Dust and bird droppings cut the yield of our solar arrays, and washing by hand puts people on wet glass. As the joint purchasing body of several municipal power utilities, we need a remote-controlled robot that drives on the panels and washes them with a rotating brush and water.

1. We will tender for 300 machines a year, at no more than €6,500 each with battery. Wearing parts follow published standards where one exists, so that spares can be tendered again.
2. The maker is a sheet-metal and turning shop. There is no money for moulds or special cutters, and its deburring tumbler takes pieces up to 300 mm long.
3. The washed strip is at least 900 mm wide, with no more than 70 mm left unwashed at either side of the machine.
4. Overall size is at most 1,250 mm wide, 1,000 mm long and 300 mm high.
5. Mass is at most 45 kg, and no single lift exceeds 35 kg. Any lifting point takes 360 N.
6. Mean pressure on the glass stays below 10 kPa.
7. It drives at 18 m/min or more, works on wet slopes up to 15 degrees, and crosses 50 mm gaps between modules.
8. Water arrives at 3 to 6 bar; use no more than 6 l/min at 3 bar. Our click-on hose couplings have a G3/8 inside thread. A hose hanging over the array's edge pulls down on the coupling with 60 N.
9. It works for 3 hours on a charge, at a mean draw of 200 W. The battery is changed on site without tools.
10. It works outdoors from 0 to 40 °C, to IP65.
11. It stops by itself at the array's edge and on loss of radio, and has a stop button. A safety rope pulls rearward on it with up to 2.4 kN in a fall.
12. A worn brush is changed on site with hand tools, and its height can be reset as it wears.

## Design

**What slope, hose and rope ask**

I budget 36 kg, or 353 N. On 15 degrees the weight pulls downhill with 353 × sin 15° = 91 N. The hose can add 60 N and the bristles' drag about 60 more, so the drives must find 211 N. The grip needed is 211 / 341 = 0.62, which is a lot for wet glass and must be tested; short of it, the tread must change. The rope's 2.4 kN is the largest single load, and it sizes the rear wall.

**Spreading the weight on glass**

At 45 kg and 10 kPa the machine needs 0.044 m² of contact. Four wheels would each need a patch of 110 cm², so wheels lose. Two tracks, 90 mm wide and 415 mm long on the glass, give 0.075 m² and 4.7 kPa. Four rollers at 85 mm pitch carry each lower run. The centre of mass lies roughly 115 mm behind the front contact, so the nose does not drop into a 50 mm gap.

The belts are T10 polyurethane with steel cords, a guide rib and a chevron cover. The wheels are turned acetal. A stock module 3 hob, shifted outward, cuts gaps that take the T10 tooth, so no special cutter is bought.

**Two drives in a narrow box**

The box between the tracks is 256 mm wide inside. Two in-line motors with brakes would take 220 mm of that before any gearbox, so each motor drives through a right-angle worm reducer of 50:1.

Climbing takes 211 × 0.0573 / 2 = 6.0 N m per wheel. Turning on the spot at a friction of 0.8 takes 0.8 × 353 × 0.415 / 4 = 29 N m, which is 79 N per track and another 4.5 N m per wheel. The sum is 10.5 N m. The motor's 0.4 N m gives 0.4 × 50 × 0.55 = 11 N m, with 25 N m at peak. At 60 rpm, 36 teeth of 10 mm give 21.6 m/min.

I don't count on the worm to lock. A 0.25 N m spring-applied brake on each motor holds 12.5 N m at the wheel.

The stainless shaft runs in the reducer's hollow output and in a bearing in the outer plate, so the wheel is held on both sides. The rear wheel slides to set the belt. The front one is driven, because its reducer is fixed. The price is that the tight run passes round the idler: 25 / 0.0573 = 436 N in the belt becomes 870 N on the idler at peak.

**Belts that must not tighten at noon**

Wheels and plates outgrow the steel cords by about 0.04 mm of belt length per kelvin. A belt set taut in the morning would overload shaft and bearings later. It drives by its teeth, so I set it slack: 12 mm of sag at 20 °C is about 1 mm of spare length, used up only at 45 °C. In full sun the parts may run hotter, so they must be measured and the slack set to suit. No spring is needed, just a jack screw outside and a draw screw inside.

**A brush that reaches the side**

One roller brush, 1,044 mm long, hangs between two arms on a 20 × 40 slotted aluminium beam. A gearmotor in line with it would leave about 200 mm unwashed at that end. Instead the motor lies behind the beam and drives through a 06B chain on equal 12-tooth sprockets. The unwashed margins are then 26 and 55 mm.

I allow 60 N of bristle drag: 60 × 0.052 = 3.1 N m, against 5 N m rated at 300 rpm. That drag is to be tested.

The head pivots on two pins and rests on two depth screws 37 mm ahead of them. The brush is 146 mm ahead, so a turn moves it 4 mm. The swing of 7 degrees each way is 18 mm at the brush, enough for 5 to 10 mm of working depth and some wear. Two screws in arc slots clamp it.

The hood is 1.21 mm stainless with five shallow bends, which a press brake makes without tools of its own. The chain case is printed in PA12, as a mould is ruled out.

**Keeping the hose off the tracks**

A fixed inlet would wind the hose round the machine at each turn. A stainless pole on a brass swivel carries the coupling 499 mm from the swivel's axis, past the rear corners at about 420 mm. The front corners of the hood lie farther out, so the operator must keep the hose behind the head.

The battery needs a hatch opening 192 mm wide, which leaves 35 mm of the box's top on either side, too little for the swivel's foot of 68 × 46 mm. Ahead of the hinges the foot would fit, but the rear corners would be some 180 mm farther from it, and the pole longer by as much. So the swivel stands on the hatch. The hose's 60 × 0.499 = 30 N m then passes through a welded channel to hinges and latches. A pin parks the pole rearward before the hatch is opened, since a pole pointing forward would swing down into the head.

**A box without moulds**

Front, floor and rear are one strip of 3.04 mm 5052 aluminium with two bends. Flat sides and a 1.9 mm deck are welded on. The strip weighs about 1.6 kg; steel of that gauge would weigh 4.8 kg. Folded sheet is also what the price aim and the shop allow. The track plates are 6061.

Small pieces are tumbled. Hood, deck, hatch and sensor bar are too long for that, and their edges are brushed by hand, which costs labour. The box's sides, the track plates, the tray and the hatch's channel are over 300 mm too, so their free edges are brushed as well. An 8 mm doubler spreads the rope's pull inside the rear wall.

**Leads and stopping**

The lithium pack feeds three equal brushless drivers through a fuse, a main switch and a contactor. The drivers sit on a 6.35 mm aluminium tray, which passes their heat to the floor. One plug serves the whole head, with its cable in a loop across the pivot. The water hose loops over in the same way. Rear sensor leads enter by glands in the side walls.

Four ultrasonic sensors look down, one ahead of each track and one behind it. The front ones are 119 mm ahead of the contact. After 50 mm allowed for a gap, 69 mm is left, and stopping asks 0.36² / (2 × 0.069) = 0.94 m/s². In reverse only 33 mm is left, which would ask 2.0 m/s² at full speed, so the controller must hold reverse to √(2 × 0.94 × 0.033) = 0.25 m/s. A delay of 0.1 s from sensor to brake would take 36 mm of this room ahead and 25 in reverse, so it must be known before the speeds are set. Sensors over the tracks' middles would see a slanting edge late. Met at under atan(45 / 69) = 33 degrees, or atan(45 / 33) = 54 in reverse, it would already be under a track's outer corner when braking begins, and the track could go over it. So the rear sensors stand in line with the tracks' outer edges, 231 mm from the middle, and at any slant the outer corner keeps its full 83 − 50 = 33 mm. The front ones stand at 286 mm, as the head's junction box takes the place inside them, and leave at least 119 − 50 = 69 mm. The brush reaches over 200 mm farther out than they do, so a run along the array's side still washes to its edge.

**Building and servicing**

The box is welded and coated first. The gearmotors go in through the hatch opening and are screwed from outside. Shafts, wheels and rollers follow, then belts with the idlers forward, then the outer plates. The wired tray and the finished head come next, and the hatch with its swivel and pole comes last.

To change the brush, the end arm comes off and two cross bolts come out. The brush slides 80 mm sideways, and the chain drive stays whole.

**Check against the brief**

- Volume and price: not costed, which must be done before the tender. Folded sheet, stock profile and the stock hob serve the aim.
- Standard wearing parts: partly met. Bearings and chain are standard; the belt's rib and cover and the brush's reamed core are made to order. Drawings of both go to the buyer with the first machine, so that their spares can be tendered too.
- Shop limits: met, with hand brushing on all sheet and plate pieces over 300 mm.
- Washed strip: met, 1,044 mm, with 55 mm unwashed at the worse side.
- Size: met, about 1,125 × 860 × 266 mm. With the pole parked rearward the length is 976 mm.
- Mass: met on the 36 kg estimate. A count by groups comes nearer 39 kg, so the first machine must be weighed.
- Single lift: met on estimate. The head, about 9 kg, comes off at its pins and clamp screws, and leaves about 30. With it on, the machine is over 35 kg, hangs nose down from the handles and could be dropped. A label on the deck beside each handle therefore says to take the head off first.
- Lifting points: missed in the deck. 360 N at mid-span of the 8 mm handle gives at most 140 MPa in the rod, under 304's 205, but about 100 MPa in the deck beside its screws, where the nearby weld softens 5052 to about 90. A spreader plate must go under them.
- Glass pressure: met, 4.7 kPa over the belts' outline.
- Speed: met forward, 21.6 m/min; reverse must be held to 15 m/min, which the buyer has yet to be asked about.
- Slope: torque met straight uphill, 6.3 N m at 39 kg against 11. Climbing and turning together ask 11.2 N m, just over the rated 11, which the 25 N m peak covers for short turns. Grip is to be tested.
- Gaps: crossing met on the estimated balance; telling a gap from an edge is to be tested.
- Water: met, six nozzles × 0.8 = 4.8 l/min at 3 bar, and a G3/8 thread on the pole.
- Hose load: met at the pole, 68 MPa at the socket's mouth, and at the spindle, 100 MPa. The hatch, put at 125 MPa, is over the 90 or so that 5052 bears beside welds, so it must be stiffened and then tested. A snagged hose could bend the spindle from about 120 N, and the pole from about 180 N; a release set between 60 and 120 N must be added.
- Charge: met when new, 25.9 × 26 / 200 = 3.4 h. A pack aged to 80% gives 2.7 h, so one of 29 Ah or more is needed.
- Battery change: met; latches, battery bar and plug are worked by hand.
- IP65 and 0 to 40 °C: to be tested. The box has no fan, and a loaded pole lifts the hatch seal slightly; its heat and that lift must be worked out first.
- Stops: fitted. By the sums, a slanting edge leaves no less room than a square one, 69 mm ahead and 33 in reverse; stopping on wet glass, on loss of radio and by the button is to be tested.
- Rope: missed in the eye's ring. A pull straight astern gives 2,400 / 36.6 = 66 MPa in the M8 shank and about 115 MPa in the doubler, but 2,400 × 14 / π / 50.3 = 213 MPa in the ring, where 304 yields at 205. A thicker eye must replace it. The welds and a sideways fall are to be worked out and tested.
- Brush change and height: met, with hexagon keys and spanners, and 8 to 13 mm of reset for wear beyond the working depth.

design.py (build123d, millimetres) builds the pieces and their assembly, and ends with product, the parts list, where each made piece names the folder of its shop programs. Its other words: bodies: what moves as one, the first standing still; joins: how the copies of a body hold; joints: a tree, each at 0 in the pose drawn; stops: copies that meet at the end of a range; couples: gears, screws, belts and cables; rolls: how it runs on the floor; cables: drawn only; order: each copy with the way it comes from, and how far; show: about six seconds of the product at work; along: threaded on before the wire is fixed; slings: cloth or cord fast to two bodies; yearly: how many are made in a year; spec: the ratings, loads, sizes and flows of such a product; drives: what moves each axis. Part 1 of 4:

FILE: design.py
"""Tracked solar panel cleaning robot with one roller brush. x runs along the brush to the robot's left; the front is -y."""
from math import acos, atan2, cos, hypot, pi, radians, sin, sqrt, tan

from build123d import *


# ---- Stock and standard sizes
SKIN, WALL, TRAY_T, HOOD_T = 1.9, 3.04, 6.35, 1.21  # sheet gauges
SKIN_R, WALL_R, HOOD_R = 2, 4, 2  # inner bend radii
SHEET_EDGE, PLATE_EDGE = 0.3, 0.5  # breaks on the cut edges that a hand meets, where the piece is too long for the tumbler
PITCH = {3: 0.5, 4: 0.7, 5: 0.8, 6: 1, 8: 1.25}
CLEAR = {3: 3.4, 4: 4.5, 5: 5.5, 6: 6.6, 8: 9}
G18, G38, G38_CORE = (9.728, 0.907), (16.662, 1.337), 15.5  # ISO 228 pipe threads: diameter, pitch
M12, M8_FINE, SMA = (12, 1.5), (8, 0.75), (6.35, 0.706)  # threads of the glands and the vent, of the pole lock, and of the antenna's socket, 1/4-36
CLINCH, CLINCH_H = {4: (5.4, 7.9), 6: (8.7, 11)}, 4  # self-clinching nuts: shank and body; height of the open M6
BLIND = {4: (9, 6), 6: (13, 9.5)}  # their closed-end kind, which lets no water through: height, depth of thread
E_CLIP = {6: (12, 0.7), 12: (23, 1.3)}  # DIN 6799: outside, thickness
BEARING = {"6800": (10, 19, 5), "6901": (12, 24, 6), "6001": (12, 28, 8), "6002": (15, 32, 9), "6805": (25, 37, 7)}
FLANGE_D, FLANGE_T = 26.5, 1.5  # flange of bearing F6901
SEAT_6901, JOURNAL, SLIP_JOURNAL, LEAD_IN = 23.99, 12.01, 11.99, 0.5
WASHER_T = 1.6  # ISO 7089, M6 and M8
POINT, JIG_POINT = tan(radians(20)), tan(radians(31))  # the points of a carbide drill and of a twist drill, by their radius
SIDES = (1, -1)  # left, right

# ---- Tub and deck
TUB_W, TUB_L, DECK_Z = 262, 552, 141
FLOOR_Z = 19
WALL_X, END_Y, RIM_Z = TUB_W / 2, TUB_L / 2, DECK_Z - SKIN
INSIDE_X, INSIDE_Z = WALL_X - WALL, FLOOR_Z + WALL
DECK_W, FLAP_Y, FLAP_DROP, FLAP_ANGLE, FLAP_ROOT, FLAP_GAP = 468, 261, 18, 45, 252, 2
OPENING_W, OPENING_Y, OPENING_R = 192, (-180, 220), 14
SOCKET_AT, ANTENNA_AT, ANTENNA_LEAN = (37, 125), (-42, 124), 15  # x, z on the front wall
SOCKET_EARS, SOCKET_FLANGE, LID_TURN, LID_OPEN = 36, 2, 135, 110
SOCKET_SCREWS = [(SOCKET_AT[0] + e * SOCKET_EARS / 2, SOCKET_AT[1]) for e in SIDES]
REAR_Z, SWITCH_X, EYE_Z, EYE_SHANK = 112, 40, 60, 50  # fittings of the rear wall
VENT_AT, GLAND_Y, GLAND_Z = (0, REAR_Z), 260, 71  # the glands stand in the side walls, out of the rope's way
DOUBLER_W, DOUBLER_Z, DOUBLER_T, DOUBLER_NOTCH = 210, (32, 132), 7.94, 44  # notched for the switches' nuts
HANDLE_X, HANDLE_Y, HANDLE_SPAN, HANDLE_H, HANDLE_D, HANDLE_R = 120, 14, 76, 32, 7.938, 12
HANDLE_TAP, FERRULE_D, FERRULE_H, FERRULE_SEAT = 10, 13, 5, 2
HANDLE_FEET = [(s * HANDLE_X, HANDLE_Y + e * HANDLE_SPAN / 2) for s in SIDES for e in (-1, 1)]
ACCESS_D = 10  # holes in the floor, through which the handles' screws are driven
LABEL_X, LABEL_W, LABEL_L, LABEL_T = 168, 50, 70, 0.5  # beside each handle

# ---- Hatch
HATCH_W, HATCH_L, HATCH_Y, HATCH_Z, SKIRT_H = 220, 444, 26, 153, 10
STIFFENER_W, STIFFENER_H, STIFFENER_Y, STIFFENER_Z = 120, 20, (-174, 216), HATCH_Z - SKIN - WALL
HINGE_L, HINGE_OFF, HINGE_LEAF, HATCH_OPEN, HINGE_SCREW = 40, 4.5, 1.5, 110, 13
HINGE_Y, HINGE_Z = HATCH_Y - HATCH_L / 2 - HINGE_OFF, DECK_Z + HINGE_OFF
HINGE_X, HINGE_HOLES = (52, -52), (-12, 12)
HINGE_SCREWS = [(x + u, HINGE_Y - HINGE_SCREW) for x in HINGE_X for u in HINGE_HOLES]
HINGE_RIB_H = 14
KNOB_D, KNOB_HUB, KNOB_H, KNOB_STUD = 26, 5, 12, 12
LATCH_X, LATCH_Y, LATCH_HUB, LIFT_KNOB_Y = 64, 237, 3, 213
LATCH_STUD, LATCH_WAIST, LATCH_TURN = 20, 12, 8.5 * 360
HEEL_D, HEEL_H, HEEL_SPIGOT, HEEL_THREAD = 12, HATCH_Z - SKIN - DECK_Z, 9, 3  # the bush under each latch knob
SEAL_W, SEAL_H = 9, 13.5  # squeezed by a quarter with the latch bushes down on the deck
STAY_D, STAY_KNOT, STAY_EYE_W, STAY_EYE_R = 4, 7, 40, 7  # the cord that holds the open hatch
STAY_FOOT, STAY_HEAD = (STAY_EYE_R - INSIDE_X, 0, 48), (36, 190, STIFFENER_Z - STAY_EYE_R)

# ---- Swivel and pole
SWIVEL_Y, FOOT_W, FOOT_L = -44, 68, 46
FOOT_SCREWS = [(x, y) for x in (-26, 26) for y in (-16, 16)]
BACKING_W, BACKING_L, BACKING_T = 100, 70, 4.76
POST_Z, POST_D, POST_H, POST_PILOT = HATCH_Z + WALL, 22, 39, 8
POST_SPIGOT, POST_TAP, POST_DRILL, POST_WAY, OUTLET_TAP, OUTLET_DRILL = 2.5, 11, 14.5, 7, 7, 10
OUTLET_H, OUTLET_FLAT, OUTLET_FLAT_W, OUTLET_L = 18, 9, 19, 26
SPINDLE_Z, SPINDLE_AF, SPINDLE_BORE, SPINDLE_HEX = POST_Z + POST_H, 19.05, 5, 6.5
BODY_RISE, BODY_D, BODY_H, TONGUE_W, TONGUE_H, TONGUE_R, TONGUE_BACK = 9, 44, 37, 22, 62, 5, 11
BODY_Z, PORT_H, PORT_FACE, PORT_TAP, PORT_DRILL, WEEP_H, WEEP_D = SPINDLE_Z + BODY_RISE, 49, 20.5, 20.5, 24, 31, 4
BODY_EDGE, PORT_SPOT = 0.8, 19
STACK, STACK_GAP, SPINDLE_COLLAR = 3, 10.5, 31.4  # where the bearings begin above the body's mouth, and the collar between them
LOWER, UPPER, CIRCLIP = BEARING["6805"], BEARING["6002"], (39, 1.6, 1.5)  # DIN 472 37: groove, its width, thickness
COLLAR_H = STACK + LOWER[2]
STACK_TOP, CHAMBER_D, CHAMBER_TOP = COLLAR_H + STACK_GAP + UPPER[2], 27, 33.5
# The nose stands 0.2 clear of the seal's bore all round, and the hose's pull moves it 0.1: only the O-ring touches
SEAL_BORE, SEAL_TOP, NOSE_D, SPINDLE_TOP = 11.5, 39.3, 11.1, 38.5
O_RING, O_RING_H, O_RING_GROOVE = (8, 2), 35.5, (8.3, 2.65)
LOCK_TURN, LOCK_FACE, LOCK_SPOT, LOCK_THREAD, LOCK_PIN, LOCK_STROKE = 135, 21, 12, 5, 5, 5  # the index plunger that parks the pole
LOCK_H, LOCK_HOLE, LOCK_HOLES = COLLAR_H + STACK_GAP / 2, (5.2, 5.5), 4
POLE_D, POLE_WALL, POLE_L, POLE_THREAD, POLE_TURN = 17.462, 3, 468, 12, -16
POLE_SOCKET, POLE_TAIL, POLE_RELIEF = 9.5, 9, 2  # the plain tube bears in a socket, and the thread behind it draws it against the socket's floor
POLE_START = PORT_FACE - POLE_SOCKET - POLE_TAIL

# ---- Tracks: belt T10 to ISO 17396
BELT_PITCH, BELT_TEETH, BELT_W, TOOTH_H, TOOTH_ROOT, TOOTH_TIP, BELT_BACK, CORD = 10, 115, 90, 2.5, 5.3, 3.5, 2, 0.925
TREAD_T, CHEVRONS, CHEVRON_SWEEP, CHEVRON_W, CHEVRON_DEPTH = 5, 58, 22, 3, 3.5
SEAM_AT, SEAM_W, SEAM_DEPTH = 800, 10, 4  # the butt joint of the cover, measured along the belt
RIB_W, RIB_H, GUIDE_W = 10, 8, 12  # the guide rib reaches 5.5 into the grooves of idler and rollers
TRACK_X, WHEEL_W, WHEEL_TEETH = 186, 88, 36
HOB_MODULE, HOB_SHIFT, HOB_BACKLASH = 3, 0.8, 0.9  # a stock hob, so shifted, cuts gaps that take the T10 tooth
WHEEL_X = TRACK_X - WHEEL_W / 2
DRIVE_R = WHEEL_TEETH * BELT_PITCH / 2 / pi
CORD_Z = TREAD_T + BELT_BACK - CORD
DRIVE_Y, DRIVE_Z, WHEEL_D = -222, CORD_Z + DRIVE_R, 2 * (DRIVE_R - CORD)
IDLER_D, IDLER_DISH_D, IDLER_DISH = 82, 56, 8
IDLER_R = IDLER_D / 2 + TOOTH_H + CORD
IDLER_Z = CORD_Z + IDLER_R
# The belt drives by its teeth and is set slack, with 12 of sag in its top run at 20 C: the 1 mm to spare is what wheels and plates outgrow the cords by at 45 C
SPAN = 415  # taken up below until the belt lies straight
for _ in range(4):
    SLOPE = 2 * atan2(DRIVE_R - IDLER_R, SPAN)
    SPAN = (BELT_TEETH * BELT_PITCH - DRIVE_R * (pi + SLOPE) - IDLER_R * (pi - SLOPE)) / 2
IDLER_Y = DRIVE_Y + SPAN
ROLLER_D = 30
ROLLER_Z, ROLLER_Y = CORD_Z + CORD + TOOTH_H + ROLLER_D / 2, [-149.5 + 85 * k for k in range(4)]
SPACER_AF, SPACER_L, SPACER_STUD, SPACER_Z, SPACER_Y = 12.7, 99, 7.8, 59, [-140 + 134 * k for k in range(3)]
INNER_T, OUTER_T = 7.94, 6.35
OUTER_X = WALL_X + INNER_T + SPACER_L
FACE_X = OUTER_X + OUTER_T
PLATE_TOP, PLATE_LOW, PLATE_END, PLATE_TAIL, NOSE_R, LOBE_R = 68, 25, 220, 33, 19, 9
INNER_NOSE_R, INNER_LOW, MOUNT_Z, MOUNT_Y = 42, 14, 56, (-73, 28, 94)
# The guide rib passes over the rims with 43 of slack, which is 22 of the idler's way forward: the inner plate's slot is the longer for it
TAKE_UP, FITTING_WAY, SLOT_W, ROLLER_STUD = (-15, 7), -24, 12.2, 8
BLOCK_L, BLOCK_H, BLOCK_T, BLOCK_R, BLOCK_BORE, STUB_Y, STUB_D, STUB_H = 18, 22, 14, 2, 12.1, 150, 14, 10
JACK_X, DRAW_X = FACE_X + BLOCK_T / 2, WALL_X + INNER_T / 2
AXLE_TAP = 12

# ---- Drives: worm reducer 030 and motor frame 57
REDUCER_W, REDUCER_HUB, REDUCER_HALF, WORM_RISE, REDUCER_IN, REDUCER_PILOT, REDUCER_PCD, RATIO = 58, 63, 40, 30, 55, 55, 65, 50
RING_D, RING_T, RING_RECESS, RING_BORE = 76, 4.5, 3, 20  # the pilot ring carries the reducer's centre through the wall to the seal's bore
RING_X = INSIDE_X - RING_T
REDUCER_X = RING_X - REDUCER_W / 2
REDUCER_HOLES = [(REDUCER_PCD / 2 * cos(radians(a)), REDUCER_PCD / 2 * sin(radians(a))) for a in range(45, 360, 90)]
MOTOR_W, MOTOR_L, MOTOR_HOLES, MOTOR_FLANGE, BRAKE_L, BRAKE_LEAD = 56, 80, 47.14, 5, 30, 17
SHAFT_D, COLLAR_D, LIP_SEAL = 14, 17, (17, 25, 5)
HUB_X, HUB_L, HUB_D, HUB_FLANGE_D, HUB_FLANGE, WHEEL_DISH_D, WHEEL_BOLT_R, WHEEL_BOLT_TURN = 145, 45, 26, 62, 20, 82, 24, -20
# Two sleeves carry the wheel's torque as dowels; the bolts clamp them to the hub, and leave the acetal room to grow
SLEEVE_D, SLEEVE_WALL, SLEEVE_HOLE, SLEEVE_SEAT, SLEEVE_SUNK, SLEEVE_PROUD = 9.525, 1.5, 9.6, 9.7, 4, 0.3
SLEEVE_L = WHEEL_X + WHEEL_W + SLEEVE_PROUD - (HUB_X + HUB_FLANGE - SLEEVE_SUNK)
WHEEL_HOLES = [(e * WHEEL_BOLT_R * cos(radians(WHEEL_BOLT_TURN)), e * WHEEL_BOLT_R * sin(radians(WHEEL_BOLT_TURN))) for e in SIDES]
SHAFT_FLOAT = 0.6  # each way in the reducer: the outer bearing locates the shaft
SHAFT_X = REDUCER_X - REDUCER_HUB / 2 - 5
KEY, KEY_L, KEY_SUNK, KEY_X = 5, 36, 3, (REDUCER_X, HUB_X + HUB_L / 2)  # DIN 6885 A
KEYWAY_TOP = SHAFT_D / 2 + 2.3
CLIP_X = REDUCER_X - REDUCER_HUB / 2 - E_CLIP[12][1] - SHAFT_FLOAT
BEARING_X = FACE_X + FLANGE_T - BEARING["6901"][2]

# ---- Head
HEAD_L, BEAM_W, BEAM_H, BEAM_Y, BEAM_Z, BEAM_TAP = 1100, 20, 40, -378, 57, 14  # slotted profile 20 x 40, slot 6
ARM_X = {1: HEAD_L / 2, -1: HEAD_L / 2 - 28}  # the arms' inner faces: the hood reaches on over the chain drive
BEAM_L, BEAM_X = ARM_X[1] + ARM_X[-1], (ARM_X[1] - ARM_X[-1]) / 2
SLOTS_Z = (BEAM_Z - BEAM_W / 2, BEAM_Z + BEAM_W / 2)
BEAM_BACK = BEAM_Y + BEAM_W / 2
HOOD_BACK = BEAM_BACK + HOOD_T
HOOD_EDGE, HOOD_PITCH, HOOD_KNEE_Z, HOOD_CORNER = (-520, 89.5), 19, 80, 6
HOOD_FACETS = (80, 30, 20, 20)  # from the front edge; each is turned down from the last by the hood's pitch
HOOD_SCREW_X, CABLE_CLIP_X, CABLE_CLIP_RISE, CABLE_CLIP_R = 500, 130, 15, 3.8
NOZZLE_X, CLIP_AT_X, RAIL_IN, RAIL_H, CLIP_TAB = [206 * (k - 2.5) for k in range(6)], (-480, -206, 206, 480), 10, 11, 13
TUBE_D, TUBE_BORE, FITTING_D, FITTING_HALF, TUBE_STOP, FEED_TILT = 8, 5, 14.5, 17, 5, 6
FEED_LUG, FEED_LUG_H = (-9.5, 9.5), 16
# Each fan of 130 degrees passes 10 ahead of the bristles and is 300 wide on the glass, and still 230 with the bristles pressed in 10
NOZZLE_HEX, NOZZLE_BALL, NOZZLE_TIP, NOZZLE_LEAN = 8, 10.5, 10, 5  # the lean is forward of plumb
BRUSH_Y, BRUSH_Z, BRUSH_L, BRUSH_ROWS, CORE_D, CORE_BORE, CORE_L = -447, 52, BEAM_L - 28, 48, 44, 38, BEAM_L - 8
ARM_T, ARM_R = {1: 9.53, -1: 7.94}, 19
PLUG_L, PLUG_PIN, PIN_HOLE = 20, 15, 4.2  # an M4 cross bolt holds each end of the brush on its stub
PLUG_X = CORE_L / 2 - PLUG_L
# The sprocket overhangs its bearing: the drive stub reaches two diameters into the core, which holds it square, and that reach is hollow
DRIVE_PLUG_L, DRIVE_PLUG_BORE = 75, 32
DRIVE_PLUG_END = PLUG_L - DRIVE_PLUG_L
BRACKET_W, BRACKET_Z, EAR_END, EAR_DROP = 224, (40, 85), -351, 7
BRACKET_STUDS = [(x, z) for x in (-94, 94) for z in (48, 77)]
# The bristles work 5 to 10 deep, where the chain case is 15 or more above the glass; the rest of the swing follows their wear
PIVOT_Y, PIVOT_Z, CLAMP_R, HEAD_SWING, HEAD_PIN_D = -301, 62, 37, 7, 8
CARRIER_W, CARRIER_H, CARRIER_SCREW_X, CARRIER_TIP, CARRIER_STEP = BRACKET_W - 2 * (WALL + WASHER_T), 36, 90, 14, 7
# The head rests on two depth screws, which go through lugs of the carrier and stand on lugs of the bracket; a turn is 4 at the brush
DEPTH_X, DEPTH_Y, DEPTH_L, DEPTH_TURNS, LUG_END, LUG_W = 89, PIVOT_Y - CLAMP_R, 55, 5, 80, 26
LUG_LOW, LUG_HIGH = BRACKET_Z[0] - WALL_R, BEAM_Z + CARRIER_H / 2 + WALL_R  # the faces of the lugs that look at each other
HEAD_PIN_HEAD, HEAD_PIN_GRIP = 4, 2 * WALL + WASHER_T + 0.6
CHAIN_PITCH, SPROCKET_TEETH, CHAIN_RUN, ROLLER_06B, CHAIN_PLATE = 9.525, 12, 13, 6.35, 8.2  # ISO 606 06B-1
CHAIN_C, CHAIN_R, CHAIN_TILT = CHAIN_RUN * CHAIN_PITCH, CHAIN_PITCH / 2 / sin(pi / SPROCKET_TEETH), 4
GEARMOTOR_Y, GEARMOTOR_Z = BRUSH_Y + CHAIN_C * cos(radians(CHAIN_TILT)), BRUSH_Z + CHAIN_C * sin(radians(CHAIN_TILT))
CHAIN_PIN, CHAIN_W, CHAIN_CLIP, CHAIN_TAKE_UP = 3.28, 13.5, 3.3, (-2, 6)  # width over the pins, and what the connecting link adds
GEARMOTOR_D, GEARMOTOR_L, GEARMOTOR_PILOT = 57, 165, 26
GEARMOTOR_FLANGE, GEARMOTOR_FLANGE_T, GEARMOTOR_HOLES = 70, 10, 58  # its screws stand 6.5 clear of the chain
SPROCKET_X, SPROCKET_L, SPROCKET_T, SPROCKET_KEY, SPROCKET_KEY_L, SPROCKET_KEY_SUNK = BEAM_L / 2 + 9, 20, 5.3, 4, 16, 2.5
CASE_NOSE, CASE_CORNER, CASE_DEPTH, CASE_WALL, CASE_SCREWS, CASE_SINK = 27, 8, 33, 2.5, (35, 92), 5
JUNCTION_X, JUNCTION_L, JUNCTION_D, JUNCTION_EARS, JUNCTION_PORT = -220, 60, 28, 76, 10

# ---- Edge sensors M18 x 1
# One looks down ahead of each track and one behind it, none farther in than the track's outer edge, so that a slanting edge is seen in time
SENSOR_FRONT_X, SENSOR_REAR_X = 286, TRACK_X + BELT_W / 2
SENSOR_OUT, SENSOR_Z, SENSOR_L, SENSOR_SHELF, SENSOR_W, SENSOR_HOLE = 26, 28, 48, 36, 30, 18.3
SENSOR_THREAD, SENSOR_LEAD, SENSOR_BOSS, SENSOR_TURN = 38, GLAND_Z - SENSOR_Z, 12, 35  # the lead leaves sideways
# The rear bar stands off the wall on three sleeves. It carries the rope eye, and its upright and wings keep the rope off sensors, leads and glands
GUARD_OFF, GUARD_TOP, GUARD_X, GUARD_WING, GUARD_TURN, GUARD_SLEEVE_D = 21, 74, 241, 18, 60, 25.4
GUARD_Y, GUARD_SCREWS = END_Y + GUARD_OFF, [(s * 90, EYE_Z) for s in SIDES]
GUARD_HOLES = [(0, EYE_Z), *GUARD_SCREWS]

# ---- Tray, battery and electrics
TRAY_Y, TRAY_STEP, TRAY_W, TRAY_NOSE_W = (-177, 212), -46, 184, 130
TRAY_STUDS = [(s * x, y) for x, y in ((20, -170), (70, 203)) for s in SIDES]
TRAY_Z = INSIDE_Z + TRAY_T
BATTERY, BATTERY_Y, PILLAR_SPAN, CRADLE_H, BAR_W, PAD_T = (174, 136, 95), 114, 152, 25, 30, 6
PILLAR_Y = (BATTERY_Y - PILLAR_SPAN / 2, BATTERY_Y + PILLAR_SPAN / 2)
BATTERY_Z, BATTERY_PLUG, PLUG_POLE = TRAY_Z + SKIN, (55, 80), 5.5
DRIVER, DRIVER_AT, DRIVER_EARS = (42, 56, 30), [(x, -46) for x in (44, 0, -44)], 66
POWER_Y, POWER_EARS, POWER_X, POWER_H = 12, 48, {"fuse": 61, "contactor": 0, "block": -61}, {"fuse": 20, "contactor": 38, "block": 20}
RECEIVER, RECEIVER_AT, RECEIVER_EARS = (28, 46, 14), (-49, -125), 56
BOARD_FUSE, BOARD_FUSE_AT, BOARD_FUSE_EARS, BOARD_FUSE_POST = (12, 26, 22), {"supply": (52, 36), "link": (-52, 36)}, 38, 8
UNIT_FOOT = 2
BOARD, BOARD_AT, BOARD_HOLES, STANDOFF_D, STANDOFF_L = (94, 72, 1.6), (16, -126), (86, 64), 4.2, 12
BOARD_Z = INSIDE_Z + STANDOFF_L
BOARD_POSTS = [(BOARD_AT[0] + i * BOARD_HOLES[0] / 2, BOARD_AT[1] + j * BOARD_HOLES[1] / 2) for i in SIDES for j in SIDES]
UNIT_SCREWS = [(x, y + e * DRIVER_EARS / 2) for x, y in DRIVER_AT for e in SIDES]
UNIT_SCREWS += [(x + e * POWER_EARS / 2, POWER_Y) for x in POWER_X.values() for e in SIDES]
UNIT_SCREWS += [(x + e * BOARD_FUSE_EARS / 2, y) for x, y in BOARD_FUSE_AT.values() for e in SIDES]
UNIT_SCREWS += [(RECEIVER_AT[0], RECEIVER_AT[1] + e * RECEIVER_EARS / 2) for e in SIDES]
PLUGS = {"left driver": (25, 30), "brush driver": (0, 30), "right driver": (-25, 30), "supply": (41, 15), "coil": (41, 1), "stop": (41, -13),
         "radio": (-41, 0), "front sensors": (-24, -30), "left sensor": (-5, -30), "right sensor": (13, -30), "link": (30, -30),
         "left brake": (-41, -14), "right brake": (-41, 14)}  # middles of the board's sockets

# ---- Turned profiles: (diameter, where the step ends[, chamfer])
SHAFT_STEPS = [(SHAFT_D - 0.02, CLIP_X - SHAFT_X, 0.5), (12, CLIP_X + 1.35 - SHAFT_X), (SHAFT_D - 0.02, REDUCER_X + REDUCER_HUB / 2 + SHAFT_FLOAT - SHAFT_X),
               (COLLAR_D, HUB_X - SHAFT_X, 0.5), (SHAFT_D - 0.02, BEARING_X - SHAFT_X), (SLIP_JOURNAL, BEARING_X + 5.7 - SHAFT_X, 0.5)]
RING_L = RING_T + WALL + INNER_T - LIP_SEAL[2]  # the spigot's end is the seal's shoulder
RING_STEPS = [(RING_D, RING_T), (LIP_SEAL[1] - 0.04, RING_L, LEAD_IN)]
RING_INSIDE = [(REDUCER_PILOT + 0.03, RING_RECESS, LEAD_IN), (RING_BORE, RING_L)]
HUB_STEPS, HUB_BORE = [(HUB_FLANGE_D, HUB_FLANGE, 0.5), (HUB_D - 0.06, HUB_L, 0.8)], [(SHAFT_D, HUB_L, 0.5)]
SLEEVE_STEPS = [(SLEEVE_D, SLEEVE_L, 0.3)]
GUIDE_AT = ((WHEEL_W - GUIDE_W) / 2, (WHEEL_W + GUIDE_W) / 2)
WHEEL_STEPS = [(WHEEL_D, GUIDE_AT[0]), (WHEEL_D - 2 * RIB_H - 1.5, GUIDE_AT[1]), (WHEEL_D, WHEEL_W)]
WHEEL_BORE = [(WHEEL_DISH_D, HUB_X + HUB_FLANGE - WHEEL_X, 0.5), (HUB_D, HUB_X + HUB_L + 4 - WHEEL_X, 0.8), (18, WHEEL_W)]
GUIDE_DEPTH = RIB_H - TOOTH_H + 0.75
IDLER_STEPS = [(IDLER_D, GUIDE_AT[0], 0.5), (IDLER_D - 2 * GUIDE_DEPTH, GUIDE_AT[1]), (IDLER_D, WHEEL_W, 0.5)]
IDLER_SEAT = IDLER_DISH + BEARING["6001"][2]
IDLER_BORE = [(IDLER_DISH_D, IDLER_DISH, 0.5), (27.9, IDLER_SEAT, 0.5), (23, WHEEL_W - IDLER_SEAT), (27.9, WHEEL_W - IDLER_DISH, 0.5), (IDLER_DISH_D, WHEEL_W, 0.5)]
IDLER_AXLE_X = WALL_X + 0.3
IDLER_AXLE_STEPS = [(11.95, WHEEL_X + IDLER_DISH - 1 - IDLER_AXLE_X, 0.5), (JOURNAL, WHEEL_X + IDLER_SEAT - 0.1 - IDLER_AXLE_X),
                    (15.875, WHEEL_X + WHEEL_W - IDLER_SEAT + 0.1 - IDLER_AXLE_X, 0.3),
                    (JOURNAL, WHEEL_X + WHEEL_W - IDLER_DISH + 1 - IDLER_AXLE_X), (11.95, FACE_X + BLOCK_T - IDLER_AXLE_X, 0.5)]
ROLLER_STEPS = [(ROLLER_D, GUIDE_AT[0], 0.5), (ROLLER_D - 2 * GUIDE_DEPTH, GUIDE_AT[1]), (ROLLER_D, WHEEL_W, 0.5)]
ROLLER_SEAT = BEARING["6800"][2] + 1
ROLLER_BORE = [(18.9, ROLLER_SEAT, 0.5), (16, ROLLER_SEAT + 2), (12, WHEEL_W - ROLLER_SEAT - 2), (16, WHEEL_W - ROLLER_SEAT), (18.9, WHEEL_W, 0.5)]
ROLLER_HEAD = WHEEL_X + WHEEL_W - ROLLER_SEAT + BEARING["6800"][2] + 0.2 - WALL_X - INNER_T
ROLLER_AXLE_STEPS = [(ROLLER_STUD, -2, 0.8), (6.3, 0), (9.99, ROLLER_HEAD, 0.3), (12.5, ROLLER_HEAD + 1.5)]
SPACER_STEPS = [(6, -1.6, 0.8), (4.6, 0)]
HEEL_STEPS = [(HEEL_D, HEEL_H), (HEEL_SPIGOT - 0.2, HEEL_H + SKIN, 0.3)]
HEEL_BORE = [(CLEAR[6], HEEL_H + SKIN - HEEL_THREAD), (6, HEEL_H + SKIN)]
HEAD_PIN_STEPS = [(16, 0, 0.5), (HEAD_PIN_D - 0.1, HEAD_PIN_GRIP), (6, HEAD_PIN_GRIP + 0.8), (HEAD_PIN_D - 0.1, HEAD_PIN_GRIP + 3.5, 0.7)]
STUB_SHOULDER = BEAM_L / 2 - FLANGE_T - PLUG_X
IDLE_STUB_STEPS = [(CORE_BORE - 0.05, PLUG_L, 0.8), (15.5, STUB_SHOULDER), (SLIP_JOURNAL, STUB_SHOULDER + BEARING["6901"][2] - 0.3, 0.5)]
DRIVE_STUB_STEPS = [IDLE_STUB_STEPS[0], (15.5, STUB_SHOULDER - 0.8), (SLIP_JOURNAL, SPROCKET_X + SPROCKET_L - PLUG_X, 0.8)]
POST_STEPS = [(POST_PILOT - 0.1, 0, 0.4), (POST_D, POST_H, 0.4)]
SPINDLE_STEPS = [(d, BODY_RISE + h, *edge) for d, h, *edge in (
    (18.5, STACK - LEAD_IN), (LOWER[0] + 0.01, COLLAR_H, LEAD_IN), (28, COLLAR_H + 0.5), (SPINDLE_COLLAR, COLLAR_H + STACK_GAP - 0.5, 0.3), (19.5, COLLAR_H + STACK_GAP),
    (UPPER[0] + 0.01, STACK_TOP + LEAD_IN, LEAD_IN), (NOSE_D, O_RING_H - O_RING_GROOVE[1] / 2), (O_RING_GROOVE[0], O_RING_H + O_RING_GROOVE[1] / 2), (NOSE_D, SPINDLE_TOP, 0.5))]
FERRULE_OUTSIDE, FERRULE_BORE = [(FERRULE_D / 2, 0), (FERRULE_D / 2, FERRULE_SEAT), (FERRULE_D / 2 - 1.5, FERRULE_H)], [(CLEAR[5], FERRULE_SEAT), (8.1, FERRULE_H)]
STUB_STEPS = [(STUB_D, STUB_H, 0.5)]
POLE_STEPS = [(G38[0], POLE_TAIL - POLE_RELIEF, 0.8), (14.8, POLE_TAIL), (POLE_D - 0.04, POLE_TAIL + POLE_SOCKET + 2), (POLE_D, POLE_L - POLE_THREAD - 3),
              (G38[0], POLE_L, 0.8)]
SPINDLE_TAIL = [(G38[0], -2.65, 1), (14.6, 0)]
BODY_BORE = [(LOWER[1], STACK - 0.05 - CIRCLIP[1], 0.4), (CIRCLIP[0], STACK - 0.05), (LOWER[1], COLLAR_H + 0.3), (UPPER[1], STACK_TOP, LEAD_IN), (CHAMBER_D, CHAMBER_TOP),
             (SEAL_BORE, SEAL_TOP, 0.8)]

# ---- Distance bushes, which keep hub and bearings in their places: bore, outside, length
BUSHES = {"Wheel bush": (14.288, 17.462, 49.5), "Roller inner bush": (10.2, 12.7, 3.7), "Idler inner bush": (12.2, 15.875, 10.7),
          "Idler outer bush": (12.2, 15.875, 15.6)}
BUSH_PLAY = 0.12


# ---- Sketch helpers
def outline(points, plane=Plane.XY):
    return plane * Face(Wire.make_polygon([Vector(*p) for p in points]))


def stepped(start, steps, bore=False):
    """Radius and height of each corner along a shaft or a bore; a step's chamfer breaks its free edges, but not those of a groove."""
    points, way = [], -1 if bore else 1
    grooves = [k for k in range(1, len(steps) - 1) if all(way * (steps[n][0] - steps[k][0]) > 0 for n in (k - 1, k + 1))]
    for k, (d, end, *edge) in enumerate(steps):
        c = edge[0] if edge else 0
        first, last = (c if not 0 <= n < len(steps) or n not in grooves and way * (d - steps[n][0]) > 2 * c else 0 for n in (k - 1, k + 1))
        points += [(d / 2 - way * first, start)] * bool(first) + [(d / 2, start + first), (d / 2, end - last)] + [(d / 2 - way * last, end)] * bool(last)
        start = end
    return points


def half_section(outside, inside=None):
    inside = inside or [(0, outside[0][1]), (0, outside[-1][1])]
    return outline(outside + inside[::-1], Plane.XZ)


def drilled(d, depth, top=0, way=-1, point=POINT):
    return outline([(0, top), (d / 2, top), (d / 2, top + way * depth), (0, top + way * (depth + d / 2 * point))], Plane.XZ)


def tap_drill(d, pitch=None):
    return round(d - (pitch or PITCH[d]), 1)


def blind_thread(d, depth, top):
    """A tapped hole from a top face; the drill goes three pitches deeper."""
    r, foot = tap_drill(d) / 2, top - depth - 3 * PITCH[d]
    return outline([(0, top), (d / 2, top), (d / 2, top - depth), (r, top - depth), (r, foot), (0, foot - r * POINT)], Plane.XZ)


def folded(corners, t, radii, plane):
    """Section of a folded sheet: the corners lie on one face, and the metal to their left."""
    corners = [Vector(*p) for p in corners]
    ways = [(b - a).normalized() for a, b in zip(corners, corners[1:])]
    lefts = [Vector(-w.Y, w.X) for w in ways]
    edges, ends = [], []
    for off in (0, t):
        start = here = corners[0] + lefts[0] * off
        for k, inner in enumerate(radii):
            turn = atan2(ways[k].cross(ways[k + 1]).Z, ways[k].dot(ways[k + 1]))
            back = (inner + t * (turn > 0)) * tan(abs(turn) / 2)
            a, b = corners[k + 1] - ways[k] * back + lefts[k] * off, corners[k + 1] + ways[k + 1] * back + lefts[k + 1] * off
            edges += [Edge.make_line(here, a), Edge.make_tangent_arc(a, ways[k], b)]
            here = b
        edges.append(Edge.make_line(here, corners[-1] + lefts[-1] * off))
        ends.append((start, corners[-1] + lefts[-1] * off))
    return plane * Face(Wire(edges + [Edge.make_line(a, b) for a, b in zip(*ends)]))


def loop(*circles):
    """Circles (x, y, radius), listed anticlockwise, and the tangents round them."""
    pairs = list(zip(circles, circles[1:] + circles[:1]))
    normals = [atan2(v - y, u - x) - acos((r - s) / hypot(u - x, v - y)) for (x, y, r), (u, v, s) in pairs]
    on = lambda circle, angle: Vector(*circle[:2]) + Vector(cos(angle), sin(angle)) * circle[2]
    edges = []
    for (a, b), before, after in zip(pairs, normals[-1:] + normals, normals):
        middle = before + (after - before) % (2 * pi) / 2
        edges += [Edge.make_three_point_arc(on(a, before), on(a, middle), on(a, after)), Edge.make_line(on(a, after), on(b, after))]
    return Face(Wire(edges))


def seat(d, t, x=0, y=0):
    """Section of a bore through a plate, with a lead-in on each face."""
    return Pos(x, y, 0) * half_section(stepped(0, [(d, t, LEAD_IN)], True))


def hexagon(af, z=0):
    return outline([(af / sqrt(3) * cos(k * pi / 3), af / sqrt(3) * sin(k * pi / 3)) for k in range(6)], Plane.XY.offset(z))


def bore(d, places, plane=Plane.XY):
    with BuildSketch(plane) as holes:
        with Locations(*places):
            Circle(d / 2)
    return holes.sketch


def cut_edges(part, t):
    """The edges round a sheet's outline and openings, on both faces; round holes stay square for their nuts and screws."""
    across = lambda e: e.geom_type == GeomType.LINE and abs(e.length - t) < 0.001
    return [e for face in part.faces() if any(map(across, face.edges())) for e in face.edges() if not across(e) and not e.is_closed]


def polar(r, angle):
    return r * cos(radians(angle)), r * sin(radians(angle))


CUT, LOW = Mode.SUBTRACT, (Align.CENTER, Align.CENTER, Align.MIN)


# ---- Tub, deck and hatch
def make_tub():
    with BuildPart() as p:
        extrude(folded([(-END_Y, RIM_Z), (-END_Y, FLOOR_Z), (END_Y, FLOOR_Z), (END_Y, RIM_Z)], WALL, [WALL_R] * 2, Plane.YZ), INSIDE_X, both=True)
        front, rear, floor = Plane.XZ.offset(END_Y), Plane.XZ.offset(-END_Y), Plane.XY.offset(FLOOR_Z)
        for plane, d, places in ((front, 20.2, [SOCKET_AT]), (front, CLINCH[4][0], SOCKET_SCREWS), (front, SMA[0], [ANTENNA_AT]), (front, 6, BRACKET_STUDS),
                                 (rear, 22.3, [(s * SWITCH_X, REAR_Z) for s in SIDES]), (rear, M12[0] + 0.5, [VENT_AT]), (rear, CLEAR[8], GUARD_HOLES),
                                 (floor, 4, TRAY_STUDS), (floor, ACCESS_D, HANDLE_FEET)):
            extrude(bore(d, places, plane), WALL, both=True, mode=CUT)
    return p.part


def make_rear_doubler():
    """Spreads the rope's pull to the floor and the deck, and gives the vent its thread."""
    foot, top = DOUBLER_Z
    with BuildPart() as p:
        with BuildSketch() as s:
            with Locations((0, (foot + top) / 2)):
                Rectangle(DOUBLER_W, top - foot)
            with Locations(*[(e * SWITCH_X, top) for e in SIDES]):
                SlotCenterToCenter(2 * (top - REAR_Z), DOUBLER_NOTCH, 90, mode=CUT)
            fillet([v for v in s.vertices() if abs(v.Y - top) < 0.01 or abs(v.Y - foot) < 0.01], 6)
        extrude(amount=DOUBLER_T)
        for d, places in ((M12[0], [VENT_AT]), (CLEAR[8], GUARD_HOLES)):
            extrude(bore(d, places), DOUBLER_T, mode=CUT)
    return p.part


def make_floor_plug():
    """z = 0 is the floor's underside."""
    with BuildPart() as p:
        revolve(half_section([(ACCESS_D / 2 + 1, -1.5), (ACCESS_D / 2 + 2, 0), (ACCESS_D / 2, 0), (ACCESS_D / 2, WALL), (ACCESS_D / 2 + 0.8, WALL),
                              (ACCESS_D / 2 - 1, WALL + 3)]), Axis.Z)
        Cylinder(ACCESS_D / 2 - 2, WALL + 3, align=LOW, mode=CUT)
    return p.part


def make_tub_side(chamfered=True):
    with BuildPart() as p:
        with BuildSketch() as s:
            with Locations((0, (FLOOR_Z + RIM_Z) / 2)):
                Rectangle(TUB_L, RIM_Z - FLOOR_Z)
            fillet(s.vertices().group_by(Axis.Y)[0], WALL_R + WALL)
            with Locations((DRIVE_Y, DRIVE_Z)):
                Circle(LIP_SEAL[1] / 2 + 0.5, mode=CUT)
                with Locations(*REDUCER_HOLES):
                    Circle(CLEAR[6] / 2 + 0.2, mode=CUT)
            with Locations(*[(y, MOUNT_Z) for y in MOUNT_Y]):
                Circle(CLINCH[6][0] / 2, mode=CUT)
            with Locations((GLAND_Y, GLAND_Z)):
                Circle(M12[0] / 2 + 0.1, mode=CUT)
        extrude(amount=WALL)
        if chamfered:
            chamfer(cut_edges(p.part, WALL), SHEET_EDGE)
    return p.part


def make_deck(brushed=True):
    """The tub's top and both fenders; z = 0 is its upper face."""
    tip = (FLAP_Y + FLAP_DROP / tan(radians(FLAP_ANGLE)), -FLAP_DROP)
    with BuildPart() as p:
        extrude(folded([tip, (FLAP_Y, 0), (-FLAP_Y, 0), (-tip[0], tip[1])], SKIN, [SKIN_R] * 2, Plane.YZ.offset(WALL_X + FLAP_GAP)), DECK_W / 2 - WALL_X - FLAP_GAP,
                dir=(1, 0, 0))
        fillet([e for e in p.edges().group_by(Axis.X)[-1] if e.center().Z < 0.5 - FLAP_DROP], 5)
        mirror(about=Plane.YZ)
        with BuildSketch():
            Rectangle(TUB_W, TUB_L)
            Rectangle(TUB_W + 2 * FLAP_GAP, 2 * FLAP_ROOT)
            with Locations((0, sum(OPENING_Y) / 2)):
                RectangleRounded(OPENING_W, OPENING_Y[1] - OPENING_Y[0], OPENING_R, mode=CUT)
        extrude(amount=-SKIN)
        for d, places in ((CLEAR[5], HANDLE_FEET), (CLINCH[4][0], HINGE_SCREWS), (CLINCH[6][0], [(s * LATCH_X, LATCH_Y) for s in SIDES])):
            extrude(bore(d, places), -SKIN, mode=CUT)
        if brushed:
            chamfer(cut_edges(p.part, SKIN), SHEET_EDGE)
    return p.part


def make_hinge_rib():
    """Stands under the deck from side to side, and carries the hinges when the open hatch pulls on its stay."""
    with BuildPart() as p:
        with BuildSketch():
            Rectangle(2 * INSIDE_X, HINGE_RIB_H)
        extrude(amount=WALL / 2, both=True)
    return p.part


def make_hatch(brushed=True):
    """A shallow pan; z = 0 is its upper face."""
    bend, w, l = SKIN + SKIN_R, HATCH_W / 2, HATCH_L / 2
    with BuildPart() as p:
        for plane, half, along in ((Plane.XZ, w, l), (Plane.YZ, l, w)):
            extrude(folded([(half, -SKIRT_H), (half, 0), (-half, 0), (-half, -SKIRT_H)], SKIN, [SKIN_R] * 2, plane), along - bend - 1, both=True)
        with BuildSketch(Plane.XY.offset(-SKIRT_H)):  # the skirts run on to close the corners
            with GridLocations(HATCH_W - SKIN, 0, 2, 1):
                Rectangle(SKIN, HATCH_L - 2 * SKIN - 0.4)
            with GridLocations(0, HATCH_L - SKIN, 1, 2):
                Rectangle(HATCH_W - 2 * SKIN - 0.4, SKIN)
        extrude(amount=SKIRT_H - bend - 1)
        extrude(bore(CLEAR[4], [(x, y + SWIVEL_Y - HATCH_Y) for x, y in FOOT_SCREWS]), -SKIN, mode=CUT)
        extrude(bore(CLINCH[6][0], [(0, LIFT_KNOB_Y - HATCH_Y)]), -SKIN, mode=CUT)
        extrude(bore(HEEL_SPIGOT, [(s * LATCH_X, LATCH_Y - HATCH_Y) for s in SIDES]), -SKIN, mode=CUT)
        if brushed:  # but for the inner edges where two skirts meet, which keep the corners shut
            edges = cut_edges(p.part, SKIN)
            meeting = [e for e in ShapeList(edges).filter_by(Axis.Z) if abs(e.center().X) < w - SKIN / 2 and abs(e.center().Y) < l - SKIN / 2 and e.center().Z < -bend - 1]
            chamfer([e for e in edges if e not in meeting], SHEET_EDGE)
    return p.part


def make_hatch_stiffener(brushed=True):
    """A channel under the hatch, which takes the pole's leverage to the hinges and the latches; z = 0 is its upper face."""
    w, (start, end) = STIFFENER_W / 2, STIFFENER_Y
    with BuildPart() as p:
        extrude(folded([(w, -STIFFENER_H), (w, 0), (-w, 0), (-w, -STIFFENER_H)], WALL, [WALL_R] * 2, Plane.XZ.offset(-start)), end - start, dir=(0, 1, 0))
        fillet(p.edges().filter_by(Axis.X).group_by(Axis.Z)[0], 6)
        with BuildSketch():
            with Locations(*[(x, y + SWIVEL_Y) for x, y in FOOT_SCREWS]):
                Circle(CLEAR[5] / 2)
            with Locations((0, end)):  # room for the lift knob's nut
                SlotCenterToCenter(2 * (end - LIFT_KNOB_Y), 20, 90)
        extrude(amount=-WALL, mode=CUT)
        if brushed:
            chamfer(cut_edges(p.part, WALL), SHEET_EDGE)
    return p.part


def make_latch_bush():
    """Stands on the deck and so sets the seal's squeeze; its short thread keeps the waisted knob in the hatch."""
    with BuildPart() as p:
        revolve(half_section(stepped(0, HEEL_STEPS), stepped(0, HEEL_BORE, True)), Axis.Z)
    return p.part


def make_handle():
    half, height = HANDLE_SPAN / 2, HANDLE_H - FERRULE_SEAT
    with BuildPart() as p:
        with BuildLine(Plane.YZ) as path:
            FilletPolyline((-half, 0), (-half, height), (half, height), (half, 0), radius=HANDLE_R)
        sweep(bore(HANDLE_D, [(0, -half)]), path.line)
        for y in (-half, half):
            revolve(Pos(0, y, 0) * Rot(180, 0, 0) * blind_thread(5, HANDLE_TAP, 0), Axis((0, y, 0), (0, 0, 1)), mode=CUT)
    return p.part


def make_handle_foot():
    with BuildPart() as p:
        revolve(half_section(FERRULE_OUTSIDE, stepped(0, FERRULE_BORE, True)), Axis.Z)
    return p.part


def make_lifting_label():
    with BuildPart() as p:
        with BuildSketch():
            RectangleRounded(LABEL_W, LABEL_L, 4)
        extrude(amount=LABEL_T)
    return p.part


def make_hatch_seal():
    """A hollow D-profile, drawn solid and at its free height, with half its squeeze in the deck and half in the hatch."""
    with BuildPart() as p:
        with BuildSketch():
            RectangleRounded(OPENING_W + 2 * SEAL_W, OPENING_Y[1] - OPENING_Y[0] + 2 * SEAL_W, OPENING_R + SEAL_W)
            RectangleRounded(OPENING_W, OPENING_Y[1] - OPENING_Y[0], OPENING_R, mode=CUT)
        extrude(amount=SEAL_H)
        chamfer(p.edges().group_by(Axis.Z)[-1], 1)
    return p.part


def make_hinge(moving):
    """One leaf of a hinge, with its pin along z."""
    near, top, knuckle = HINGE_OFF - HINGE_LEAF, 3.5, HINGE_L / 5
    with BuildPart() as p:
        if moving:
            extrude(outline([(near, -2), (HINGE_OFF, -2), (HINGE_OFF, top), (near, top)]), HINGE_L / 2, both=True)
        else:
            extrude(outline([(1.2, -HINGE_OFF), (1.2, -near), (-18, -near), (-18, -HINGE_OFF)]), HINGE_L / 2, both=True)
            extrude(bore(CLEAR[4], [(-HINGE_SCREW, u) for u in HINGE_HOLES], Plane.XZ), 5, both=True, mode=CUT)
        with Locations(*[(0, 0, k * knuckle) for k in ((-1, 1) if moving else (-2, 0, 2))]):
            Cylinder(near - 0.1, knuckle - 0.2)
            with Locations((2, 0) if moving else (0, -2)):
                Box(2.4, 2.4, knuckle - 0.2)
        Cylinder(1.55 if moving else 1.5, HINGE_L, mode=CUT if moving else Mode.ADD)
    return p.part


def make_stay_eye():
    """Welded on along x; its hole is the origin."""
    with BuildPart() as p:
        with BuildSketch():
            Polygon((-STAY_EYE_W / 2, -STAY_EYE_R), (STAY_EYE_W / 2, -STAY_EYE_R), (STAY_EYE_W / 2, -4), (4, STAY_EYE_R), (-4, STAY_EYE_R), (-STAY_EYE_W / 2, -4), align=None)
            Circle(STAY_D / 2 + 0.1, mode=CUT)
        extrude(amount=WALL / 2, both=True)
    return p.part


def make_hatch_stay():
    """A cord with a stopper knot behind each eye. It lies slack beside the tray, and is taut when the hatch stands open."""
    foot, head, knot = Vector(STAY_FOOT), Vector(STAY_HEAD), WALL / 2 + 0.4 * STAY_KNOT
    taut = (Vertex(head).rotate(Axis((0, HINGE_Y, HINGE_Z), (1, 0, 0)), HATCH_OPEN).center() - foot).length + 2 * knot
    ends, bight, lane, back = (foot + (0, knot, 0), head + (knot, 0, 0)), -50, 18 + foot.X, OPENING_Y[1] - 8
    for _ in range(3):
        path = FilletPolyline(ends[0], (foot.X, bight, foot.Z), (lane, bight, 32), (lane, back, 32), (lane, back, 122), (head.X - 22, back, 122), head - (14, 0, 0), ends[1], radius=6)
        bight -= (taut - path.length) / 2
    with BuildPart() as p:
        sweep(bore(STAY_D, [(0, 0)], Plane(ends[0], z_dir=(0, -1, 0))), path)
        with Locations(*ends):
            Sphere(STAY_KNOT / 2)
    return p.part


def make_knob(stud, hub=KNOB_HUB, waist=0):
    neck = [(3, -waist - 0.6), (2.25, -waist), (2.25, 0)] if waist else [(3, 0)]
    with BuildPart() as p:
        with BuildSketch(Plane.XY.offset(hub)):
            Circle(KNOB_D / 2)
            with PolarLocations(KNOB_D / 2 + 1, 6):
                Circle(4.2, mode=CUT)
        extrude(amount=KNOB_H - KNOB_HUB - 2)
        Cylinder(6, hub + KNOB_H - KNOB_HUB, align=LOW)
        revolve(half_section([(2.4, -stud), (3, 0.6 - stud), *neck]), Axis.Z)
    return p.part


# ---- Swivel and pole
def make_swivel_foot():
    with BuildPart() as p:
        with BuildSketch():
            RectangleRounded(FOOT_W, FOOT_L, 3)
            Circle(POST_PILOT / 2 + 0.05, mode=CUT)
            with Locations(*FOOT_SCREWS):
                Circle(CLEAR[4] / 2, mode=CUT)
        extrude(amount=WALL)
    return p.part


def make_backing_plate():
    with BuildPart() as p:
        with BuildSketch():
            RectangleRounded(BACKING_W, BACKING_L, 6)
            with Locations(*FOOT_SCREWS):
                Circle(4 / 2, mode=CUT)
        extrude(amount=BACKING_T)
    return p.part

def make_swivel_post():
    """Water comes down from the spindle's G3/8 port and leaves by a G1/8 port toward -y."""
    port = Plane.XZ.offset(OUTLET_FLAT).shift_origin((0, -OUTLET_FLAT, OUTLET_H))
    with BuildPart() as p:
        revolve(half_section(stepped(-POST_SPIGOT, POST_STEPS)), Axis.Z)
        revolve(drilled(G38_CORE, POST_DRILL, POST_H), Axis.Z, mode=CUT)
        revolve(drilled(POST_WAY, POST_H - OUTLET_H, POST_H), Axis.Z, mode=CUT)
        extrude(bore(G38[0], [(0, 0)], Plane.XY.offset(POST_H)), -POST_TAP, mode=CUT)
        with Locations(port):
            Box(POST_D, OUTLET_FLAT_W, 5, align=LOW, mode=CUT)
        extrude(bore(G18[0], [(0, 0)], port), -OUTLET_TAP, mode=CUT)
        revolve(port * drilled(tap_drill(*G18), OUTLET_DRILL), Axis(port.origin, port.z_dir), mode=CUT)
    return p.part


def radial(angle, r, z):
    """A plane that looks outward from the z axis."""
    return Plane((*polar(r, angle), z), x_dir=(0, 0, 1), z_dir=(*polar(1, angle), 0))


LOCK_SEATS = [radial(LOCK_TURN + k * 360 / LOCK_HOLES, SPINDLE_COLLAR / 2, BODY_RISE + LOCK_H) for k in range(LOCK_HOLES)]
LOCK_PORT = radial(LOCK_TURN, LOCK_FACE, LOCK_H)


def make_swivel_spindle():
    """The lower bearing passes over the hexagon. However the pipe thread ends up, one of the collar's blind holes parks the pole rearward."""
    with BuildPart() as p:
        extrude(hexagon(SPINDLE_AF), SPINDLE_HEX)
        revolve(half_section(stepped(SPINDLE_HEX, SPINDLE_STEPS)), Axis.Z)
        revolve(half_section(stepped(1 - POST_TAP, SPINDLE_TAIL)), Axis.Z)
        Cylinder(SPINDLE_BORE / 2, 200, mode=CUT)
        for plane in LOCK_SEATS:
            revolve(plane * drilled(*LOCK_HOLE, point=JIG_POINT), Axis(plane.origin, plane.z_dir), mode=CUT)
    return p.part


def make_swivel_body():
    """Turns on the spindle; the pole's socket with its G3/8 thread, and the weep hole, face +x."""
    port = Plane.YZ.offset(PORT_FACE).shift_origin((PORT_FACE, 0, PORT_H))
    with BuildPart() as p:
        Cylinder(BODY_D / 2, TONGUE_H, align=LOW)
        chamfer(p.edges().group_by(Axis.Z)[0], BODY_EDGE)
        with BuildSketch(Plane.YZ) as tongue:
            Rectangle(TONGUE_W, TONGUE_H, align=(Align.CENTER, Align.MIN))
            fillet(tongue.vertices().group_by(Axis.Y)[-1], TONGUE_R)
            Rectangle(BODY_D + 2, BODY_H, align=(Align.CENTER, Align.MIN))
        extrude(amount=BODY_D, both=True, mode=Mode.INTERSECT)
        with Locations((-TONGUE_BACK, 0, BODY_H)):
            Box(BODY_D, BODY_D, TONGUE_H, align=(Align.MAX, Align.CENTER, Align.MIN), mode=CUT)
        revolve(half_section(stepped(0, BODY_BORE, True)[:-2] + [(SEAL_BORE / 2, SEAL_TOP)]), Axis.Z, mode=CUT)
        revolve(drilled(POST_WAY, PORT_H - POST_WAY / 2, way=1), Axis.Z, mode=CUT)
        for d, depth in ((PORT_SPOT, 3), (POLE_D, -POLE_SOCKET), (G38[0], -PORT_TAP)):
            extrude(bore(d, [(0, 0)], port), depth, mode=CUT)
        revolve(port * drilled(G38_CORE, PORT_DRILL), Axis(port.origin, port.z_dir), mode=CUT)
        extrude(bore(WEEP_D, [(0, WEEP_H)], Plane.YZ), BODY_D, mode=CUT)
        for d, depth in ((LOCK_SPOT, 3), (M8_FINE[0], -LOCK_FACE / 2)):
            extrude(bore(d, [(0, 0)], LOCK_PORT), depth, mode=CUT)
    return p.part


def make_pole_lock_barrel():
    """z = 0 lies on the swivel's body."""
    with BuildPart() as p:
        revolve(half_section(stepped(-LOCK_THREAD, [(M8_FINE[0], 14, 0.4)])), Axis.Z)
        extrude(hexagon(10), 4)
        revolve(half_section(stepped(-LOCK_THREAD, [(LOCK_PIN + 0.06, 6 - LOCK_STROKE), (6.6, 8), (4.1, 14)], True)), Axis.Z, mode=CUT)
    return p.part


def make_pole_lock_pin():
    """Drawn back, where a quarter turn of its knob keeps it; spring and catch lie inside."""
    with BuildPart() as p:
        revolve(half_section(stepped(-LOCK_THREAD, [(LOCK_PIN, 6, 0.5), (6.5, 8), (4, 14 + LOCK_STROKE), (16, 20 + LOCK_STROKE, 1.5)])), Axis.Z)
    return p.part


def make_pole():
    with BuildPart() as p:
        revolve(half_section(stepped(0, POLE_STEPS), stepped(0, [(POLE_D - 2 * POLE_WALL, POLE_L)], True)), Axis.Z)
    return p.part


def make_hose_coupling():
    with BuildPart() as p:
        extrude(hexagon(22), 14)
        revolve(half_section(stepped(14, [(20, 22, 0.5), (15.8, 28), (12.5, 31), (15.8, 40, 1)])), Axis.Z)
        revolve(half_section(stepped(0, [(G38[0], POLE_THREAD + 1), (9, 40)], True)), Axis.Z, mode=CUT)
    return p.part


def make_bore_clip():
    with BuildPart() as p:
        with BuildSketch():
            Circle(CIRCLIP[0] / 2)
            Circle(CIRCLIP[0] / 2 - 3, mode=CUT)
            with Locations((LOWER[1] / 2, 0)):
                Rectangle(8, 4, mode=CUT)
        extrude(amount=CIRCLIP[2])
    return p.part


def make_o_ring():
    with BuildPart() as p:
        Torus(sum(O_RING) / 2, O_RING[1] / 2)
    return p.part


# ---- Track units; the plates lie with their x along the robot and their y up
def on_track(s, out=0):
    """The point s along the belt's cords from under the drive wheel, rearward, and out from them."""
    s %= BELT_TEETH * BELT_PITCH
    rear, top = IDLER_R * (pi - SLOPE), SPAN
    if s <= SPAN:
        return DRIVE_Y + s, CORD_Z - out
    if s <= SPAN + rear:
        a = (s - SPAN) / IDLER_R
        return IDLER_Y + (IDLER_R + out) * sin(a), IDLER_Z - (IDLER_R + out) * cos(a)
    if (s := s - SPAN - rear) <= top:
        return IDLER_Y + (IDLER_R + out) * sin(SLOPE) - s * cos(SLOPE), IDLER_Z + (IDLER_R + out) * cos(SLOPE) + s * sin(SLOPE)
    a = pi - SLOPE + (s - top) / DRIVE_R
    return DRIVE_Y + (DRIVE_R + out) * sin(a), DRIVE_Z - (DRIVE_R + out) * cos(a)


def band(inner, outer):
    ring = lambda out: loop((DRIVE_Y, DRIVE_Z, DRIVE_R + out), (IDLER_Y, IDLER_Z, IDLER_R + out))
    return Face(ring(outer).outer_wire(), [ring(inner).outer_wire()])


def make_track_belt():
    shape = [(-TOOTH_ROOT / 2, -CORD + 0.1), (-TOOTH_TIP / 2, -CORD - TOOTH_H), (TOOTH_TIP / 2, -CORD - TOOTH_H), (TOOTH_ROOT / 2, -CORD + 0.1), (0, 0)]
    with BuildPart() as p:
        with BuildSketch():
            add(band(-CORD, BELT_BACK - CORD))
            add([outline([on_track(k * BELT_PITCH + s, out) for s, out in shape[::-1]]) for k in range(BELT_TEETH)])
        extrude(amount=BELT_W / 2, both=True)
        extrude(band(-CORD - RIB_H, 0), RIB_W / 2, both=True)  # the guide rib is notched to bend
    return p.part


def make_track_tread():
    top = CORD_Z
    grooves = []
    for k in range(CHEVRONS):
        apex = (k + 0.5) * BELT_TEETH * BELT_PITCH / CHEVRONS
        wires = []
        for f in (-1, -0.5, 0, 0.5, 1):
            s = apex - abs(f) * CHEVRON_SWEEP
            corners = [(s - CHEVRON_W / 2, top - CHEVRON_DEPTH), (s + CHEVRON_W / 2, top - CHEVRON_DEPTH), (s + CHEVRON_W / 2, top + 1), (s - CHEVRON_W / 2, top + 1)]
            wires.append(Wire.make_polygon([(*on_track(*c), f * (BELT_W / 2 + 1)) for c in corners]))
        grooves.append(Solid.make_loft(wires, ruled=True))
    with BuildPart() as p:
        extrude(band(BELT_BACK - CORD, top), BELT_W / 2, both=True)
        add(grooves, mode=CUT)
        seam = [on_track(SEAM_AT + e * SEAM_W / 2, out) for e, out in ((-1, top - SEAM_DEPTH), (1, top - SEAM_DEPTH), (1, top + 1), (-1, top + 1))]
        extrude(outline(seam), BELT_W / 2, both=True, mode=CUT)
    return p.part


def make_outer_plate(chamfered=True):
    """The drive shaft centres its nose and the idler's axle clocks it, before its screws are tightened."""
    with BuildPart() as p:
        with BuildSketch() as s:
            Polygon((DRIVE_Y, DRIVE_Z - NOSE_R + 2), (ROLLER_Y[0] - 24, PLATE_LOW), (STUB_Y - 14, PLATE_LOW), (STUB_Y + 10, PLATE_TAIL), (PLATE_END, PLATE_TAIL),
                    (PLATE_END, PLATE_TOP), (DRIVE_Y, PLATE_TOP), align=None)
            fillet(s.vertices().group_by(Axis.X)[-1], 4)
            with Locations((DRIVE_Y, DRIVE_Z)):
                Circle(NOSE_R)
            with Locations(*[(y, ROLLER_Z) for y in ROLLER_Y]):
                Circle(LOBE_R)
            with Locations(*[(y, ROLLER_Z) for y in ROLLER_Y], *[(y, SPACER_Z) for y in SPACER_Y]):
                Circle(CLEAR[6] / 2, mode=CUT)
            with Locations((STUB_Y, IDLER_Z)):
                Circle(6 / 2, mode=CUT)
            with Locations((IDLER_Y + sum(TAKE_UP) / 2, IDLER_Z)):
                SlotCenterToCenter(TAKE_UP[1] - TAKE_UP[0], SLOT_W, mode=CUT)
        extrude(amount=OUTER_T)
        if chamfered:
            chamfer([e for face in p.faces().filter_by(Plane.XY) for e in face.outer_wire().edges()], PLATE_EDGE)
        revolve(seat(SEAT_6901, OUTER_T, DRIVE_Y, DRIVE_Z), Axis((DRIVE_Y, DRIVE_Z, 0), (0, 0, 1)), mode=CUT)
    return p.part
